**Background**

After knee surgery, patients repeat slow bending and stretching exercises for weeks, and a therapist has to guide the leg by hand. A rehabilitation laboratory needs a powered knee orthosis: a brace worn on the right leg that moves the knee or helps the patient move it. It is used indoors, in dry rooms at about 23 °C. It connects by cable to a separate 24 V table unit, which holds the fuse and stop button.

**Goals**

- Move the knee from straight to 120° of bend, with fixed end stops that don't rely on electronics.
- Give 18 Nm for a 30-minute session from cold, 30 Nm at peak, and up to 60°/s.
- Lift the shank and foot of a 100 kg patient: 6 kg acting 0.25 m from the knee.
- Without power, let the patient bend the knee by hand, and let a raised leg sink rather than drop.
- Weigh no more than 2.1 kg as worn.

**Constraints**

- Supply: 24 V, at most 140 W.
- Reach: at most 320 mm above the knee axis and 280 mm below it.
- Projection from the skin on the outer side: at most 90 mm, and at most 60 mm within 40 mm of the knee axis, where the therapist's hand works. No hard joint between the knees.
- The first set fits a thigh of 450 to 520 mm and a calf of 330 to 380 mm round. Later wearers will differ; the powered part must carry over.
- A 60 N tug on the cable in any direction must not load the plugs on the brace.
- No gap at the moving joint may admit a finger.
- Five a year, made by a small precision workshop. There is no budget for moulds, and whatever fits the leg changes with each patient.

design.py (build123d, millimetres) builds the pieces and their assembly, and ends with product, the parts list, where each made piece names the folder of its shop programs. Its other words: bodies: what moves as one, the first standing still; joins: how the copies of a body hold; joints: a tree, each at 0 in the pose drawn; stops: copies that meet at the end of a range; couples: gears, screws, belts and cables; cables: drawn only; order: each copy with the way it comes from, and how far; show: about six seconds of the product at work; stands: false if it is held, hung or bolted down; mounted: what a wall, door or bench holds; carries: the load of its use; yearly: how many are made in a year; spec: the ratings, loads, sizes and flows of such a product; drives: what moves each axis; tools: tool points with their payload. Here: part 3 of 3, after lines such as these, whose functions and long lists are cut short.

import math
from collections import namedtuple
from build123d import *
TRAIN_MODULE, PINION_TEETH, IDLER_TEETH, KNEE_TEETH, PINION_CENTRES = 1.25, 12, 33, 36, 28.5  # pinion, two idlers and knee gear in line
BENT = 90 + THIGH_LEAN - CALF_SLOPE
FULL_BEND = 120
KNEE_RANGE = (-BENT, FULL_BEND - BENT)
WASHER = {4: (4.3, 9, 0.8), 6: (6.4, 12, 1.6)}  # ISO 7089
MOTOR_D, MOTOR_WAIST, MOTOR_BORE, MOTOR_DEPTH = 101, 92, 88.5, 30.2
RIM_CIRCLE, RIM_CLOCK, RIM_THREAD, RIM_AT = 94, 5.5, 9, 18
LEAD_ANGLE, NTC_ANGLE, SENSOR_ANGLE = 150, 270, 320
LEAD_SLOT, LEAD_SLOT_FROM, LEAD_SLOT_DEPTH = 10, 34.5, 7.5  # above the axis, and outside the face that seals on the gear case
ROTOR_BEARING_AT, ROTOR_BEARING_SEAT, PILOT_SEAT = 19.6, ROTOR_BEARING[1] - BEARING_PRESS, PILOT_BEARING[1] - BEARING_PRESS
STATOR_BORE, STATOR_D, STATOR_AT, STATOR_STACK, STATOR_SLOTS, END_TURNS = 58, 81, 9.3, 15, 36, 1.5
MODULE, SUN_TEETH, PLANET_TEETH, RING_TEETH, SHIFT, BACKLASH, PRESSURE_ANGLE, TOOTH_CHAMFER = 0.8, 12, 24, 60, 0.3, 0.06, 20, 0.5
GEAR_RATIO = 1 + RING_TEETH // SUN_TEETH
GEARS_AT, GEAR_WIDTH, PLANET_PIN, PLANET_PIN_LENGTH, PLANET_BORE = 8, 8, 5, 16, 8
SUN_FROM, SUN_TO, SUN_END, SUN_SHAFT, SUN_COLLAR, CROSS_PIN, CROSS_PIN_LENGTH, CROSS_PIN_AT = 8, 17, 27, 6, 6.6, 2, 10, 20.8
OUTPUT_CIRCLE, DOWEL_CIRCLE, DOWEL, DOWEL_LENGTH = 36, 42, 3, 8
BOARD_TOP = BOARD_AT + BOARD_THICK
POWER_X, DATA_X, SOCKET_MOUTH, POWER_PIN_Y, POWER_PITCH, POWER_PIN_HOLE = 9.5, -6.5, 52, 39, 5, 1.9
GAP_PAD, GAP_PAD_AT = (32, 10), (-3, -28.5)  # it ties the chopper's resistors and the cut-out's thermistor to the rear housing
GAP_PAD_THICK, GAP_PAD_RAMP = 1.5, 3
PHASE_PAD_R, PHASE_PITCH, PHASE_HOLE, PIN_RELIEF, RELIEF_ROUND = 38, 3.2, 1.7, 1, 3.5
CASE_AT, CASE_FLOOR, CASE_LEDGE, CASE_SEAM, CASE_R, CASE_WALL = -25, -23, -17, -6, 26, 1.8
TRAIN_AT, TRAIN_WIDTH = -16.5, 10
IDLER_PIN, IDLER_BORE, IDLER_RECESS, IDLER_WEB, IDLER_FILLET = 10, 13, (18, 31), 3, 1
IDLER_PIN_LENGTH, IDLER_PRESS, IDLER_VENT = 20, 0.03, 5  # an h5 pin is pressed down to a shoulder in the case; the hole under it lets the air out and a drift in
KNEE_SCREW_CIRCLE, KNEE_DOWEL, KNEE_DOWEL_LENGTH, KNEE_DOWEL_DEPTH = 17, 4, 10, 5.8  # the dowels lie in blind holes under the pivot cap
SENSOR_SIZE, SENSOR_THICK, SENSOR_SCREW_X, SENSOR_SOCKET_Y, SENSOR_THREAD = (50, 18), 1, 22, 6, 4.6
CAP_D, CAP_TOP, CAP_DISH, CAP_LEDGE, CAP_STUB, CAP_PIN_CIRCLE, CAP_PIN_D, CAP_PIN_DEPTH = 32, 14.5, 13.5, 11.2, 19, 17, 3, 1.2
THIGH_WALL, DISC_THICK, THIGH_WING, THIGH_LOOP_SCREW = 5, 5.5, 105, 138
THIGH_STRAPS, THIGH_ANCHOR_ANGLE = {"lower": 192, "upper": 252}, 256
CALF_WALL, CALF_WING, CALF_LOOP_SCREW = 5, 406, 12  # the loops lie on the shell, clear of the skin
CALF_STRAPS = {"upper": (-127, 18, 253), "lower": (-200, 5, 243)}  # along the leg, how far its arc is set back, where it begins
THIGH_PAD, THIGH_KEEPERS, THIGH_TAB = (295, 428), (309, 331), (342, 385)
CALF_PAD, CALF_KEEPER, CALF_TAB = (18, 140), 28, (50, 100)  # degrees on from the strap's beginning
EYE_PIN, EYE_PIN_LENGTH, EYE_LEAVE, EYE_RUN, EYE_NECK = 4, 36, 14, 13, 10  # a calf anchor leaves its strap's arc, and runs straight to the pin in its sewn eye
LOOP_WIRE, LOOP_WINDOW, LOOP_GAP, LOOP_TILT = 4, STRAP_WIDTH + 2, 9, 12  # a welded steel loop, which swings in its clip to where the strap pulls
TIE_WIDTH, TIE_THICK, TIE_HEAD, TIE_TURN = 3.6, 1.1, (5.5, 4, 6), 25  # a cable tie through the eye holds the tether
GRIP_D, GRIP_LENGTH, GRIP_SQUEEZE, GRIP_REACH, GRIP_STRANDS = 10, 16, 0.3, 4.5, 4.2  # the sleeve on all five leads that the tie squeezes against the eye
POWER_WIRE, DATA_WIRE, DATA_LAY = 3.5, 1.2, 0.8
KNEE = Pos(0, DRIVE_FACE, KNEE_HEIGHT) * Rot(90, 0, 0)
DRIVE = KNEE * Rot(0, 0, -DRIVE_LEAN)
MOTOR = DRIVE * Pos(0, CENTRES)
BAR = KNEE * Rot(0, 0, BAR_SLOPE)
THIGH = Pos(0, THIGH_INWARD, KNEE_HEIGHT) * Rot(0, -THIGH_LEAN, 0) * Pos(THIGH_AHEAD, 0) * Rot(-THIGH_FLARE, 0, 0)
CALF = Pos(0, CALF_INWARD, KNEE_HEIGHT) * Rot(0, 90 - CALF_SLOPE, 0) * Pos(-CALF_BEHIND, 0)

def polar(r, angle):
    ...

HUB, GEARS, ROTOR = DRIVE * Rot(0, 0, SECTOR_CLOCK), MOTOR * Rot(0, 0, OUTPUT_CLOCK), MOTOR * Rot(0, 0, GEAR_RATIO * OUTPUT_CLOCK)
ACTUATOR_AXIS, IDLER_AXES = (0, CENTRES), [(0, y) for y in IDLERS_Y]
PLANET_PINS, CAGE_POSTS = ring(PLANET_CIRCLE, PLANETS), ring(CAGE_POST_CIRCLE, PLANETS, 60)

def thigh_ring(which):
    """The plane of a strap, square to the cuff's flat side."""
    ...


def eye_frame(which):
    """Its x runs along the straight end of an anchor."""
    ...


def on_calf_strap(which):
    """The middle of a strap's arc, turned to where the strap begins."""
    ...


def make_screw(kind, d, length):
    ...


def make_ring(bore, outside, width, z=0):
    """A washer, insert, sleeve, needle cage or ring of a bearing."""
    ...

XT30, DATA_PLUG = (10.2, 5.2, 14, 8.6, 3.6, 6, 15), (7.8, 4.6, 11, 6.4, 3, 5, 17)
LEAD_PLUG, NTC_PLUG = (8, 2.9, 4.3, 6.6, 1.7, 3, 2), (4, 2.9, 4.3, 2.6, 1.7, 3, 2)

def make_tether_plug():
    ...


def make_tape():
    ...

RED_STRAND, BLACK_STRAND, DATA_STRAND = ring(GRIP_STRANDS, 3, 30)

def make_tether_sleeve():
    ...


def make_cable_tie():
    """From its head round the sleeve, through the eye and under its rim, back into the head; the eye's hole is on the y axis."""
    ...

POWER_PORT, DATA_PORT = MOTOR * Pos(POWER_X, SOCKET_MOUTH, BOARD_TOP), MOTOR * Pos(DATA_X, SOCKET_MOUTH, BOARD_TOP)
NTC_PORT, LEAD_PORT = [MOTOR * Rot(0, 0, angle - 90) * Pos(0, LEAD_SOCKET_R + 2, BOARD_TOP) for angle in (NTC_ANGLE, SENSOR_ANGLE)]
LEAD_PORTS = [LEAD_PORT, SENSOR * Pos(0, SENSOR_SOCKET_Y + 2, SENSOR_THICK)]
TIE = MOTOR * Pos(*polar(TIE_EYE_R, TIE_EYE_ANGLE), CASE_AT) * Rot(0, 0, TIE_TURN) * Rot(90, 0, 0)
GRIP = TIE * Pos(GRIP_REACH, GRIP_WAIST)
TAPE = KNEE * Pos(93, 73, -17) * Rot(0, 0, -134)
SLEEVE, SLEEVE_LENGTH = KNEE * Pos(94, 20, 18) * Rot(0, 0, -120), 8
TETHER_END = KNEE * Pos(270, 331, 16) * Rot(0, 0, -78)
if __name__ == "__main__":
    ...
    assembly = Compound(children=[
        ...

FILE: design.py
        DRIVE * Pos(0, 0, CAP_DISH) * make_ring(*WASHER[6]),  # Pivot washer-1
        DRIVE * Pos(0, 0, CAP_DISH + WASHER[6][2]) * make_screw("button", 6, 20),  # Pivot screw-1
        GRIP * make_tether_sleeve(),  # Tether sleeve-1
        TIE * make_cable_tie(),  # Cable tie-1
        TAPE * make_tape(),  # Tape binding-1
        SLEEVE * Rot(90, 0, 0) * make_ring(3, 4, SLEEVE_LENGTH, -SLEEVE_LENGTH / 2),  # Data sleeve-1
        TETHER_END * make_tether_plug(),  # Tether plug-1
    ])


# ================================================================ product
def spot(frame, x=0, y=0, z=0):
    return list((frame * Pos(x, y, z)).position)


def way(frame, x=0, y=0, z=0):
    return list((frame * Pos(x, y, z)).position - frame.position)


def copies(name, count):
    return [f"{name}-{k + 1}" for k in range(count)]


def put(names, frame, direction, travel):
    return {"put": [names] if isinstance(names, str) else names, "from": way(frame, *direction), "travel": travel}


def outward(names, travel=40):
    return put(names, DRIVE, (0, 0, 1), travel)


def inward(names, travel=40):
    return put(names, DRIVE, (0, 0, -1), travel)


def around(names, cuff, angle, travel=25):
    return put(names, cuff, (*polar(1, angle), 0), travel)


GREY, BLACK, WEB, TAPE_GREY, STEEL, ALU = "#8c8e92 plastic", "#1e1f23 plastic", "#16171a fabric", "#34363c fabric", "steel", "aluminium"
GEAR_STEEL = ("case-hardening steel 16MnCr5", STEEL)
MADE = {
    "Thigh shell": ("PA12", "#9a9ca1 plastic"), "Calf shell": ("PA12", GREY), "Drive housing": ("PA12", GREY), "Drive tray": ("PA12", GREY),
    "Actuator cover": ("PETG", "white plastic"), "Thigh anchor": ("PA12", BLACK),
    "Thigh liner": ("foam", WEB), "Calf liner": ("foam", WEB), "Thigh pad": ("foam", "#26282d fabric"), "Calf pad": ("foam", "#26282d fabric"),
    **{f"{which} {limb_name} strap": ("fabric", WEB) for which in ("Upper", "Lower") for limb_name in ("thigh", "calf")},
    **{name: ("fabric", TAPE_GREY) for name in ("Strap keeper", "Thigh hook tab", "Calf hook tab", "Upper calf anchor", "Lower calf anchor", "Thigh pad binding", "Calf pad binding")},
    "Front housing": ("aluminium 6061-T6", ALU), "Rear housing": ("aluminium 6061-T6", ALU), "Stator adapter": ("aluminium 7075-T6", ALU),
    "Rotor hub": ("aluminium 7075-T6", ALU), "Planet carrier": ("aluminium 7075-T6", ALU), "Carrier plate": ("aluminium 7075-T6", ALU),
    "Sun gear": GEAR_STEEL, "Planet gear": GEAR_STEEL, "Ring gear": ("alloy steel 42CrMo4", STEEL), "Output flange": ("alloy steel 42CrMo4", STEEL),
    "Drive pinion": GEAR_STEEL, "Idler gear": GEAR_STEEL, "Knee gear": GEAR_STEEL,
    "Gear case": ("aluminium 7075-T6", ALU), "Gear case lid": ("aluminium 7075-T6", ALU), "Magnet plug": ("aluminium 6061-T6", ALU),
    "Calf tongue": ("aluminium 7075-T6", ALU), "Pivot cap": ("aluminium 6061-T6", "dark grey anodised aluminium"),
    "Driver board": ("FR4", "green"), "Sensor board": ("FR4", "green"),
}
STANDARD = {
    "Cuff insert": "INSERT M4x5", "Strap washer": "ISO7089 M4", "Anchor screw": "ISO7380 M4x10", "Loop screw": "ISO7380 M4x8",
    "Cover screw": "ISO4762 M3x20", "Lid screw": "ISO4762 M3x8", "Adapter screw": "ISO10642 M3x6", "Carrier screw": "ISO10642 M3x8", "Board screw": "ISO4762 M2.5x5",
    "Rotor magnet": "MAGNET 8x2.5", "Knee magnet": "MAGNET 8x2.5",
    **{f"{name} bearing {side}": f"BEARING {size}" for name, size in (("Rotor", 6801), ("Pilot", 685), ("Pinion", 6900), ("Knee", 6805)) for side in ("inner", "outer")},
    "Flange screw": "ISO7380 M3x8", "Mount screw": "ISO4762 M4x12", "Case screw": "ISO10642 M3x10", "Stop block screw": "ISO10642 M3x16",
    "Shell screw": "ISO10642 M4x12", "Knee screw": "ISO10642 M4x12", "Tongue washer": "ISO7089 M4", "Tongue screw": "ISO4762 M4x12",
    "Housing insert": "INSERT M3x6", "Housing screw": "ISO4762 M3x8", "Sensor screw": "ISO4762 M2x5", "Tray screw": "ISO10642 M3x8", "Pivot washer": "ISO7089 M6", "Pivot screw": "ISO7380 M6x20",
}
MOTOR_KIT, ROLLER_RING = "frameless brushless motor 8115, 24 V 12 A, 0.19 Nm/A, with a 10k thermistor in its winding", "crossed roller bearing RAU5005, 50 x 61 x 5"
WEBBING_LOOP = f"welded stainless webbing loop {LOOP_WINDOW} x {LOOP_GAP} x {LOOP_WIRE}, of cold-drawn wire, swivelling in its screw-on clip"
UNITS = {
    "Stator": (MOTOR_KIT, "steel", "blackened steel", 150), "Winding": (MOTOR_KIT, "copper", "copper", 105), "Magnet ring": (MOTOR_KIT, "steel", STEEL, 88),
    "Output bearing inner": (ROLLER_RING, "steel", STEEL, 15), "Output bearing outer": (ROLLER_RING, "steel", STEEL, 17),
    **{name: (f"hardened dowel pin {d}x{length}, {fit}, 60 HRC", "bearing steel 100Cr6", STEEL, round(0.0062 * d * d * length, 1)) for name, d, length, fit in (
        ("Planet pin", PLANET_PIN, PLANET_PIN_LENGTH, "ground h5 for needles"), ("Idler pin", IDLER_PIN, IDLER_PIN_LENGTH, "ground h5 for needles"),
        ("Output dowel", DOWEL, DOWEL_LENGTH, "ISO 8734 m6"), ("Knee dowel", KNEE_DOWEL, KNEE_DOWEL_LENGTH, "ISO 8734 m6"))},
    "Cross pin": (f"slotted spring pin ISO 8752 {CROSS_PIN}x{CROSS_PIN_LENGTH}", "spring steel", "blackened steel", 0.15),
    "Strap loop": (WEBBING_LOOP, "stainless steel 304", "stainless steel", 10.8), "Loop clip": (WEBBING_LOOP, "stainless steel 304", "stainless steel", 5),
    "Eye pin": (f"hardened stainless dowel pin ISO 8734 C1 {EYE_PIN}x{EYE_PIN_LENGTH}", "stainless steel 420", "stainless steel", 3.5),
    "Needle cage": ("needle roller cage K5x8x8", "steel", STEEL, 1), "Idler cage": ("needle roller cage K10x13x10", "steel", STEEL, 1.6),
    "Planet washer": ("hardened shim washer DIN 988 5x10x0.5", "spring steel", STEEL, 0.2), "Idler washer": ("hardened shim washer DIN 988 10x16x0.3", "spring steel", STEEL, 0.3),
    "Power socket": ("XT30PW-M board socket, 15 A", "PA6", "#e8b923 plastic", 1.5), "Power plug": ("XT30U-F cable plug, 15 A", "PA6", "#e8b923 plastic", 1.5),
    "Data socket": ("3-way polarised header, 2.54 pitch", "PA6", "white plastic", 0.5), "Data plug": ("3-way cable plug, 2.54 pitch", "PA6", "#d02a2a plastic", 0.7),
    **{f"{name} {half}": (f"JST SH {ways}-way {place} {half}", "PA6", "white plastic", 0.1) for name, ways in (("Sensor", 6), ("Thermistor", 2)) for place, half in (("board", "socket"), ("cable", "plug"))},
    "Tape binding": ("cloth harness tape, 18 wide", "fabric", "#85858a fabric", 0.3), "Data sleeve": ("heat-shrink sleeve, 8 long", "rubber", "black rubber", 0.1),
    "Tether sleeve": (f"adhesive-lined heat-shrink sleeve 12/4, {GRIP_LENGTH} long", "rubber", "black rubber", 0.8),
    "Cable tie": (f"nylon cable tie {TIE_WIDTH} x 150, loop strength 178 N", "PA6", BLACK, 0.3),
    "Thermal pad": (f"soft thermal gap pad {GAP_PAD[0]} x {GAP_PAD[1]} x {GAP_PAD_THICK}, 3 W/mK, self-adhesive", "silicone", "grey rubber", 1.3),
    "Tether plug": ("in-line hybrid plug 2+3: two contacts of 15 A and three for signals", "PA6", BLACK, 5),
}
pieces = {name: {"folder": name.lower().replace(" ", "_"), "material": material, "finish": finish} for name, (material, finish) in MADE.items()}
pieces |= {name: {"bought": bought} for name, bought in STANDARD.items()}
pieces |= {name: {"bought": bought, "material": material, "finish": finish, "grams": grams} for name, (bought, material, finish, grams) in UNITS.items()}
for name in ("Cover screw", "Anchor screw", "Strap washer", "Pivot screw", "Pivot washer"):
    pieces[name]["finish"] = "stainless steel"
pieces["Lid screw"]["finish"] = "blackened steel"

THIGH_STRAP_NAMES, CALF_STRAP_NAMES = ["Lower thigh strap-1", "Upper thigh strap-1"], ["Upper calf strap-1", "Lower calf strap-1"]
STRAP_NAMES, CALF_ANCHOR_NAMES = THIGH_STRAP_NAMES + CALF_STRAP_NAMES, ["Upper calf anchor-1", "Lower calf anchor-1"]
PADS, BINDINGS, TABS = [copies(f"Thigh {soft}", 2) + copies(f"Calf {soft}", 2) for soft in ("pad", "pad binding", "hook tab")]
bodies = {
    "thigh": ["Thigh shell-1"],
    "calf": ["Calf shell-1", "Calf liner-1", "Calf tongue-1", "Knee gear-1", "Magnet plug-1", "Knee magnet-1", "Pivot cap-1", "Pivot washer-1", "Pivot screw-1",
             *CALF_STRAP_NAMES, *CALF_ANCHOR_NAMES, *PADS[2:], *BINDINGS[2:], *TABS[2:], *copies("Eye pin", 2), *copies("Knee bearing inner", 2),
             *[f"{name}-{k}" for name in ("Strap keeper", "Cuff insert", "Strap washer") for k in (5, 6)], *[f"{name}-{k}" for name in ("Strap loop", "Loop clip", "Loop screw") for k in (3, 4)],
             *[c for name in ("Knee screw", "Knee dowel", "Tongue washer", "Tongue screw") for c in copies(name, 3)]],
    "carrier": ["Planet carrier-1", "Carrier plate-1", "Output flange-1", "Drive pinion-1", "Output bearing inner-1", "Pilot bearing outer-1", "Pinion bearing inner-1",
                *[c for name in ("Planet pin", "Carrier screw", "Output dowel") for c in copies(name, 3)], *copies("Flange screw", 6), *copies("Planet washer", 6)],
    "rotor": ["Rotor hub-1", "Magnet ring-1", "Rotor magnet-1", "Sun gear-1", "Cross pin-1", "Rotor bearing inner-1", "Pilot bearing inner-1"],
    **{f"planet {k}": [f"Planet gear-{k}", f"Needle cage-{k}"] for k in (1, 2, 3)},
    **{f"idler {k}": [f"Idler gear-{k}", f"Idler cage-{k}"] for k in (1, 2)},
}
joins = [
    ["Thigh liner-1", "Thigh shell-1", "glue"], ["Calf liner-1", "Calf shell-1", "glue"],  # self-adhesive hook-and-loop: they peel off for washing and bare the screws
    *[[pin, "Calf shell-1", "glue"] for pin in copies("Eye pin", 2)],  # only tacked: the strap pulls it against the grooves' walls
    # All inserts are knurled and melted in, not pressed cold
    *[[f"Cuff insert-{k + 1}", "Thigh shell-1" if k < 4 else "Calf shell-1", "press"] for k in range(6)], *[[insert, "Drive housing-1", "press"] for insert in copies("Housing insert", 2)],
    # A hook tab is sewn to its strap's tail only; its other face hooks on the strap and sets the length
    *[[a, b, "sew"] for pairs in (zip(TABS, STRAP_NAMES), zip(BINDINGS, STRAP_NAMES), zip(PADS, BINDINGS), zip(CALF_ANCHOR_NAMES, CALF_STRAP_NAMES)) for a, b in pairs],
    *[[strap, anchor, "sew"] for strap, anchor in zip(THIGH_STRAP_NAMES, copies("Thigh anchor", 2))],  # a box stitch closes the webbing round the bar
    *[[keeper_name, BINDINGS[k], "sew"] for keeper_name, k in zip(copies("Strap keeper", 6), (0, 0, 1, 1, 2, 3))],
    ["Stator-1", "Stator adapter-1", "glue"], ["Ring gear-1", "Stator adapter-1", "press"], ["Magnet ring-1", "Rotor hub-1", "glue"], ["Rotor magnet-1", "Rotor hub-1", "glue"],
    ["Sun gear-1", "Rotor hub-1", "glue"], ["Cross pin-1", "Rotor hub-1", "press"], ["Pilot bearing inner-1", "Sun gear-1", "glue"],
    # Pressed outer rings are set in retaining compound as well, as warm aluminium lets go of them
    ["Rotor bearing outer-1", "Stator adapter-1", "press"], ["Rotor bearing inner-1", "Rotor hub-1", "press"], ["Pilot bearing outer-1", "Planet carrier-1", "press"],
    ["Pinion bearing outer-1", "Gear case-1", "press"], ["Pinion bearing inner-1", "Drive pinion-1", "press"],
    *[[pin, "Planet carrier-1", "press"] for pin in copies("Planet pin", 3) + copies("Output dowel", 3)],
    *[[pin, "Gear case-1", "press"] for pin in copies("Idler pin", 2)],
    *[[part, "Knee gear-1", "press"] for part in copies("Knee bearing inner", 2) + copies("Knee dowel", 3)],
    ["Magnet plug-1", "Knee gear-1", "glue"], ["Knee magnet-1", "Magnet plug-1", "glue"], ["Thermal pad-1", "Rear housing-1", "glue"],
    *[[f"{kind} socket-1", "Driver board-1", "solder"] for kind in ("Power", "Data", "Sensor", "Thermistor")], ["Sensor socket-2", "Sensor board-1", "solder"],
    ["Cable tie-1", "Thigh shell-1", "tie"], ["Cable tie-1", "Tether sleeve-1", "clamp"],
    # Plugs are held by their spring contacts, and pulled by hand
    *[[f"{kind} plug-{k}", f"{kind} socket-{k}", "press"] for kind, k in (("Power", 1), ("Data", 1), ("Thermistor", 1), ("Sensor", 1), ("Sensor", 2))],
]

STRAP_PLANE = THIGH * thigh_ring("lower")
order = [
    {"group": "planet set", "steps": [
        {"put": ["Planet carrier-1"]}, inward(["Pilot bearing outer-1", "Pilot bearing inner-1"]), inward(["Output bearing inner-1", "Output bearing outer-1"]),
        outward(copies("Planet pin", 3)), inward(copies("Output dowel", 3)), inward("Output flange-1"), inward(copies("Flange screw", 6)),
        outward(copies("Planet washer", 6)[:3]), outward(copies("Needle cage", 3)), outward(copies("Planet gear", 3)), outward(copies("Planet washer", 6)[3:]),
        outward("Carrier plate-1"), outward(copies("Carrier screw", 3))]},
    {"group": "rotor", "steps": [
        {"put": ["Rotor hub-1"]}, inward("Sun gear-1"), put("Cross pin-1", ROTOR, (1, 0, 0), 15), outward("Rotor magnet-1"), inward("Magnet ring-1")]},
    {"group": "driver", "steps": [{"put": ["Driver board-1"]}, outward(["Power socket-1", "Data socket-1", "Sensor socket-1", "Thermistor socket-1"], 15)]},
    # The rotor is pressed home while a tube still backs its bearing's inner ring from the front; the planet set then slides into mesh by hand.
    {"group": "actuator", "steps": [
        {"put": ["Stator adapter-1"]}, inward(["Rotor bearing outer-1", "Rotor bearing inner-1"]), inward("Ring gear-1"), outward(["Stator-1", "Winding-1"]), outward("@rotor"),
        inward("@planet set"), inward("Front housing-1"), inward(copies("Adapter screw", 6)), outward("Rear housing-1"), outward(copies("Lid screw", 3)),
        outward("Thermal pad-1"), outward("@driver"), outward(copies("Board screw", 4)), put("Thermistor plug-1", NTC_PORT, (0, 1, 0), 6)]},
    {"group": "knee shaft", "steps": [
        {"put": ["Knee gear-1"]}, outward(copies("Knee dowel", 3)), inward(["Knee bearing outer-1", "Knee bearing inner-1"]), outward(["Knee bearing outer-2", "Knee bearing inner-2"]),
        inward("Magnet plug-1"), inward("Knee magnet-1")]},
    {"group": "pinion", "steps": [{"put": ["Drive pinion-1"]}, inward(["Pinion bearing outer-1", "Pinion bearing inner-1"])]},
    {"group": "sensor", "steps": [{"put": ["Sensor board-1"]}, inward("Sensor socket-2", 10), put("Sensor plug-2", DRIVE, (0, 1, 0), 6)]},
    {"group": "housing", "steps": [{"put": ["Drive housing-1"]}, inward(copies("Housing insert", 2))]},
    {"group": "thigh cuff", "steps": [
        {"put": ["Thigh shell-1"]}, around(["Cuff insert-1", "Cuff insert-2"], STRAP_PLANE, THIGH_ANCHOR_ANGLE), around(["Cuff insert-3", "Cuff insert-4"], STRAP_PLANE, THIGH_LOOP_SCREW)]},
    {"group": "calf cuff", "steps": [{"put": ["Calf shell-1"]}, around(["Cuff insert-5", "Cuff insert-6"], CALF, CALF_LOOP_SCREW)]},
    # The case is packed with grease; its seam, the actuator's spigot and the threads that open into it get a liquid gasket.
    {"put": ["Gear case-1"]}, outward(copies("Idler pin", 2)), outward("@pinion"), outward("@knee shaft"),
    outward(copies("Idler washer", 4)[:2]), outward(copies("Idler cage", 2)), outward("Idler gear-1"), outward("Idler gear-2"), outward(copies("Idler washer", 4)[2:]),
    outward("Gear case lid-1"), outward(copies("Case screw", 7) + ["Stop block screw-1"]), outward("@actuator"), inward(copies("Mount screw", 4)),
    outward("Calf tongue-1"), outward(copies("Knee screw", 3)), inward("@sensor"), inward(copies("Sensor screw", 2)),
    outward("@housing", 70), inward(copies("Housing screw", 2)), outward("Pivot cap-1"), outward("Pivot washer-1"), outward("Pivot screw-1"),
    put("Sensor plug-1", LEAD_PORT, (0, 1, 0), 6), outward("Actuator cover-1"), outward(copies("Cover screw", 3)),
    inward("Drive tray-1"), inward(copies("Tray screw", 2)), inward("@thigh cuff"), inward(copies("Shell screw", 4), 20),
    put("@calf cuff", BAR, (-1, 0, 0), 140), inward(copies("Tongue washer", 3), 60), inward(copies("Tongue screw", 3), 60),
    # An anchor's flat eye is pushed through its slot, the pin is passed through it, and both are drawn back into the pocket
    *[around(f"Eye pin-{k + 1}", CALF * eye_frame(which), 90) for k, which in enumerate(CALF_STRAPS)], {"put": CALF_ANCHOR_NAMES, "in_place": "threaded"},
    around("Thigh liner-1", THIGH, 5, 160), around("Calf liner-1", CALF, 145, 90),
    *[around([f"Loop clip-{k}", f"Strap loop-{k}"], STRAP_PLANE, THIGH_LOOP_SCREW) for k in (1, 2)],
    *[around([f"Loop clip-{k}", f"Strap loop-{k}"], CALF, CALF_LOOP_SCREW) for k in (3, 4)],
    around(["Strap washer-3", "Strap washer-4"], STRAP_PLANE, THIGH_LOOP_SCREW), around(["Loop screw-1", "Loop screw-2"], STRAP_PLANE, THIGH_LOOP_SCREW),
    around(["Strap washer-5", "Strap washer-6"], CALF, CALF_LOOP_SCREW), around(["Loop screw-3", "Loop screw-4"], CALF, CALF_LOOP_SCREW),
    # Anchors, pads, keepers and hook tabs are sewn to the straps on the bench, and go on with them
    around(copies("Thigh anchor", 2), STRAP_PLANE, THIGH_ANCHOR_ANGLE), around(["Strap washer-1", "Strap washer-2"], STRAP_PLANE, THIGH_ANCHOR_ANGLE),
    around(copies("Anchor screw", 2), STRAP_PLANE, THIGH_ANCHOR_ANGLE), {"put": STRAP_NAMES, "in_place": "threaded"}, {"put": TABS, "in_place": "threaded"},
    *[step for soft in (BINDINGS, PADS) for step in (around(soft[:2], STRAP_PLANE, 180, 20), around(soft[2:], CALF, 350, 12))],
    *[around([f"Strap keeper-{k + 1}", f"Strap keeper-{k + 3}"], STRAP_PLANE, angle) for k, angle in enumerate(THIGH_KEEPERS)],
    *[around(f"Strap keeper-{k + 5}", on_calf_strap(which), -CALF_KEEPER) for k, which in enumerate(CALF_STRAPS)],
    put(["Power plug-1", "Data plug-1"], DRIVE, (0, 1, 0), 15), put("Tether plug-1", TETHER_END, (0, 1, 0), 15), {"put": ["Tape binding-1", "Data sleeve-1"], "in_place": "wound"},
    # The sleeve is shrunk on the leads before they get their plugs; it is laid on the eye and tied last, with the leads slack above it.
    put("Tether sleeve-1", TIE, (1, 1, 0), 20), {"put": ["Cable tie-1"], "in_place": "threaded"},
]


def cable(d, finish, *stations):
    """A cable on the thigh part through (frame, point, direction) stations."""
    return {"d": d, "finish": finish, "through": [["thigh", spot(frame, *point), way(frame, *direction)] for frame, point, direction in stations]}


def hanging(points, shift=(0, 0, 0), slope=0):
    """Stations of a free-hanging wire, from (x, y, z, heading) about the knee; slope is away from the leg."""
    return [(KNEE, (x + shift[0], y + shift[1], z + shift[2]), (*polar(1, heading), slope)) for x, y, z, heading in points]


def gripped(strand, across=0, out=0):
    """Stations through the tied sleeve."""
    return [(GRIP, (strand[0] + across, strand[1] + out, end * GRIP_LENGTH / 2), OUT) for end in (-1, 1)]


def riser(angle, y, bend, high):
    """Stations up the actuator's side and in over the driver board."""
    side = MOTOR * Rot(0, 0, angle)
    return [(side, (LEAD_R, y, 1.6 + bend), OUT), (side, (LEAD_R, y, high - bend), OUT), (side, (LEAD_R - bend, y, high), (-1, 0, 0))]


def from_winding(angle, y):
    """Stations from the end turns out through a slot in the front housing."""
    side = MOTOR * Rot(0, 0, angle)
    return [(side, (36.5, y, STATOR_AT - END_TURNS), IN), (side, (42.7, y, 1.6), (1, 0, 0)), (side, (LEAD_R - 6.2, y, 1.6), (1, 0, 0))]


def thermistor_lead(y):
    """Stations out through the slot, over the phase leads, then round the housing's waist and up to the board."""
    side, r, z = lambda angle: MOTOR * Rot(0, 0, angle), MOTOR_WAIST / 2 + 2 - y, LEAD_SLOT_DEPTH - 2.7
    return [(side(LEAD_ANGLE), (38.5, y, STATOR_AT - END_TURNS), IN), *[(side(LEAD_ANGLE), (x, y, z), (1, 0, 0)) for x in (41.5, 44.5)],
            *[(side(angle), (r, 0, z), UP) for angle in range(LEAD_ANGLE + 5, NTC_ANGLE - 10, 25)], (side(NTC_ANGLE), (LEAD_R, y, RIM_AT), OUT),
            *riser(NTC_ANGLE, y, 6.2, BOARD_TOP + PLUG_MIDDLE)[1:], (NTC_PORT, (-y, NTC_PLUG[6], PLUG_MIDDLE), DOWN)]


UP, DOWN, OUT, IN = (0, 1, 0), (0, -1, 0), (0, 0, 1), (0, 0, -1)
POWER_SAG = [(126, 61, -18, 0), (200, 136, 2, 90), (182, 240, 23, 90), (222, 302, 19, 42)]
DATA_ARCH, DATA_DROP = [(20, 193, 28, -10), (48, 162, 12, -52), (68, 128, -15, -75)], [(69, 44, -2, -88)]
DATA_RISE = [(116, 15, 18, 5), (190, 62, 18, 48), (216, 120, 18, 92), (213, 168, 18, 80), (236, 275, 16, 80)]
LEAD_R, PLUG_MIDDLE, UNDER_CASE = MOTOR_D / 2 + 2, LEAD_PLUG[1] / 2, CASE_AT - SENSOR_THICK - LEAD_PLUG[1] / 2
# Rails and leads:
#   24 V, 6 A from the table box, through its fuse and the relay that its latching stop button drops: red and black 2.5 mm2 wires to the XT30 plug (15 A).
#   12 V, 0.12 A for the gate drivers and, from that, 3.3 V, 0.09 A for controller, CAN and both angle sensors: made on the driver board.
#   Motor: three half bridges on the driver board, limited to 10.5 A, by three 1.5 mm2 leads that are soldered in. Its winding's thermistor: a pair with a plug of its own.
#   Stop line: 24 V, 1 mA from the stop button's second break contact, by the blue-green wire to the data plug's middle pin.
#     Without it the gate drivers have no supply and the brake is on, whatever the rail and the controller do.
#   Chopper: from 26.6 V a comparator puts 25 ohm across the rail, which takes 28 W; lowering the rated leg returns 9 W.
#   It has no holding brake. On a stop, a pulled plug or a reset, three more transistors, their gates held up by a capacitor, load each phase with 1.8 ohm.
#     The rated leg then sinks in about a second, and the wearer can step: 6 Nm at 60 deg/s, 11 at 100, and 26 at most, where the transistors limit the current.
#   The table box with its fuse, relay and stop button is a cabinet of its own: the tether ends at its plug
#   All five leads of the tether arch slack from their plugs to the tie on the thigh shell's eye, which takes the pull
#   The red wire goes to the socket's plus pin, the one toward the data plug, and crosses behind the black one just above it
#   Rotor angle: a chip under the driver board. Knee angle: the sensor board, by a round SPI lead of six cores. Commands: CAN, timed by a crystal, by the blue and white pair.
cables = [
    cable(POWER_WIRE, "#c8323c plastic", (POWER_PORT, (-POWER_PITCH / 2, XT30[6], XT30[1] / 2), UP), *hanging([(43, 198, 35, 0)]),
          *hanging([(64, 160, 24, -89), (71, 125, -12, -74)], slope=-0.8), *gripped(RED_STRAND),
          (TAPE, (-2, -9, 0), UP), (TAPE, (-2, 9, 0), UP), *hanging(POWER_SAG, (0, 0, 2)), (TETHER_END, (-4.5, 0, 0), UP)),
    cable(POWER_WIRE, "black rubber", (POWER_PORT, (POWER_PITCH / 2, XT30[6], XT30[1] / 2), UP), *hanging([(37, 197, 42, 0)]),
          *hanging([(58, 161, 29, -85), (68, 129, -3, -71)], slope=-0.8), *gripped(BLACK_STRAND),
          (TAPE, (2, -9, 0), UP), (TAPE, (2, 9, 0), UP), *hanging(POWER_SAG, (2, -2, -2)), (TETHER_END, (-0.5, 0, 0), UP)),
    *[cable(DATA_WIRE, finish, (DATA_PORT, (2.54 * k, DATA_PLUG[6], DATA_PLUG[1] / 2), UP), *hanging(DATA_ARCH, (across, across, out), -0.5),
            *gripped(DATA_STRAND, across, out), *hanging(DATA_DROP, (across, across, out), 0.8),
            *[(SLEEVE, (-across, end * SLEEVE_LENGTH / 2, out), UP) for end in (-1, 1)], *hanging(DATA_RISE, (-across, across, out)), (TETHER_END, (4.3 + 1.6 * k, 0, 0), UP))
      for k, finish in ((-1, "#2f7f9f plastic"), (0, "#2f8f8f plastic"), (1, "#d8e2e6 plastic")) for across, out in [polar(DATA_LAY, 120 * k)]],
    *[cable(2, finish, *from_winding(LEAD_ANGLE, y), *riser(LEAD_ANGLE, y, 6.2, BOARD_TOP + 1), (MOTOR * Rot(0, 0, LEAD_ANGLE), (PHASE_PAD_R, y, BOARD_TOP + 1), (-1, 0, 0)))
      for y, finish in ((-PHASE_PITCH, "yellow plastic"), (0, "blue plastic"), (PHASE_PITCH, "green plastic"))],
    *[cable(0.8, "white plastic", *thermistor_lead(y)) for y in (-0.5, 0.5)],
    cable(2.4, "grey plastic", (LEAD_PORTS[1], (0, LEAD_PLUG[6], PLUG_MIDDLE), UP), (DRIVE, (0, 24, UNDER_CASE), UP), (DRIVE, (14, 38, UNDER_CASE), (1, 0.2, 0)),
          (DRIVE, (27, 43, UNDER_CASE + 0.4), (1, 0.8, 0.2)), (DRIVE, (36, 62, -19), (0.3, 1, 0.6)), *riser(SENSOR_ANGLE, 0, 7.5, BOARD_TOP + PLUG_MIDDLE),
          (LEAD_PORT, (0, LEAD_PLUG[6], PLUG_MIDDLE), DOWN)),
]

product = {
    "name": "Powered knee rehabilitation orthosis",
    "yearly": 5,
    "pieces": pieces,
    "bodies": bodies,
    "joins": joins,
    "joints": [
        {"name": "knee", "type": "hinge", "on": "thigh", "moves": "calf", "at": spot(KNEE), "axis": [0, 1, 0], "range": list(KNEE_RANGE)},
        *[{"name": f"idler {k + 1}", "type": "hinge", "on": "thigh", "moves": f"idler {k + 1}", "at": spot(DRIVE, *p, TRAIN_AT), "axis": [0, 1, 0]} for k, p in enumerate(IDLER_AXES)],
        {"name": "output", "type": "hinge", "on": "thigh", "moves": "carrier", "at": spot(MOTOR), "axis": [0, 1, 0]},
        {"name": "rotor", "type": "hinge", "on": "thigh", "moves": "rotor", "at": spot(MOTOR, z=ROTOR_BEARING_AT), "axis": [0, 1, 0]},
        *[{"name": f"planet {k + 1}", "type": "hinge", "on": "carrier", "moves": f"planet {k + 1}", "at": spot(GEARS, *p, GEARS_AT), "axis": [0, 1, 0]} for k, p in enumerate(PLANET_PINS)],
    ],
    "stops": [{"joint": "knee", "at": end, "between": ["Knee gear-1", "Gear case-1"]} for end in KNEE_RANGE],
    "couples": [
        {"follows": "idler 1", "drive": "knee", "ratio": -KNEE_TEETH / IDLER_TEETH, "between": ["Idler gear-1", "Knee gear-1"]},
        {"follows": "idler 2", "drive": "idler 1", "ratio": -1, "between": ["Idler gear-2", "Idler gear-1"]},
        {"follows": "output", "drive": "idler 2", "ratio": -IDLER_TEETH / PINION_TEETH, "between": ["Drive pinion-1", "Idler gear-2"]},
        *[{"follows": f"planet {k}", "drive": "output", "ratio": -RING_TEETH / PLANET_TEETH, "between": [f"Planet gear-{k}", "Ring gear-1"]} for k in (1, 2, 3)],
        {"follows": "rotor", "drive": "output", "ratio": GEAR_RATIO, "between": ["Sun gear-1", "Planet gear-1"]},
    ],
    # 0.19 Nm/A through 18:1 at 85%: 18 Nm takes 6.2 A and loses 12 W in the winding; 30 Nm takes 10.3 A.
    # Duty under the closed covers, in a room of 23 C: 18 Nm for a session of 30 minutes from cold (S2), 15 Nm for 50 minutes.
    # Without a limit in time it gives 11 Nm RMS; swinging the rated leg takes 10.4. A cut-out on the driver board stops the drive when the housing reaches 50 C.
    # Gears and needles run in grease, shut in by the gear case, the adapter's web and the sealed bearings.
    "drives": [{"joint": "knee", "by": ["Stator-1", "Magnet ring-1"], "rated": 18, "peak": 30, "speed": 60, "brake": False}],
    "tools": [{"on": "Calf shell-1", "at": spot(CALF, z=-250), "payload_kg": 6}],  # the shank and foot of a 100 kg patient
    "cables": cables,
    "order": order,
    "show": [{"move": {"knee": -BENT}, "seconds": 2}, {"move": {"knee": FULL_BEND - BENT}, "seconds": 2.5}, {"move": {"knee": -45}, "seconds": 1.5}, {"move": {"knee": 0}, "seconds": 1}],
    "stands": False,
    "mounted": ["Thigh shell-1", "Tether plug-1"],  # nothing is bolted down: the shell is strapped to the thigh, and the plug lies on the table
    "carries": [{"on": ["Calf shell-1"], "newtons": 60}],
    "spec": {"grams": 2100, "volts": 24, "watts": 140,
             "loads": [{"joint": "knee", "newton_metres": 30},
                       {"on": "Thigh shell-1", "newtons": 60, "way": way(DRIVE, *OUT), "at": spot(TIE, GRIP_REACH)}]},  # a tug on the tether
}
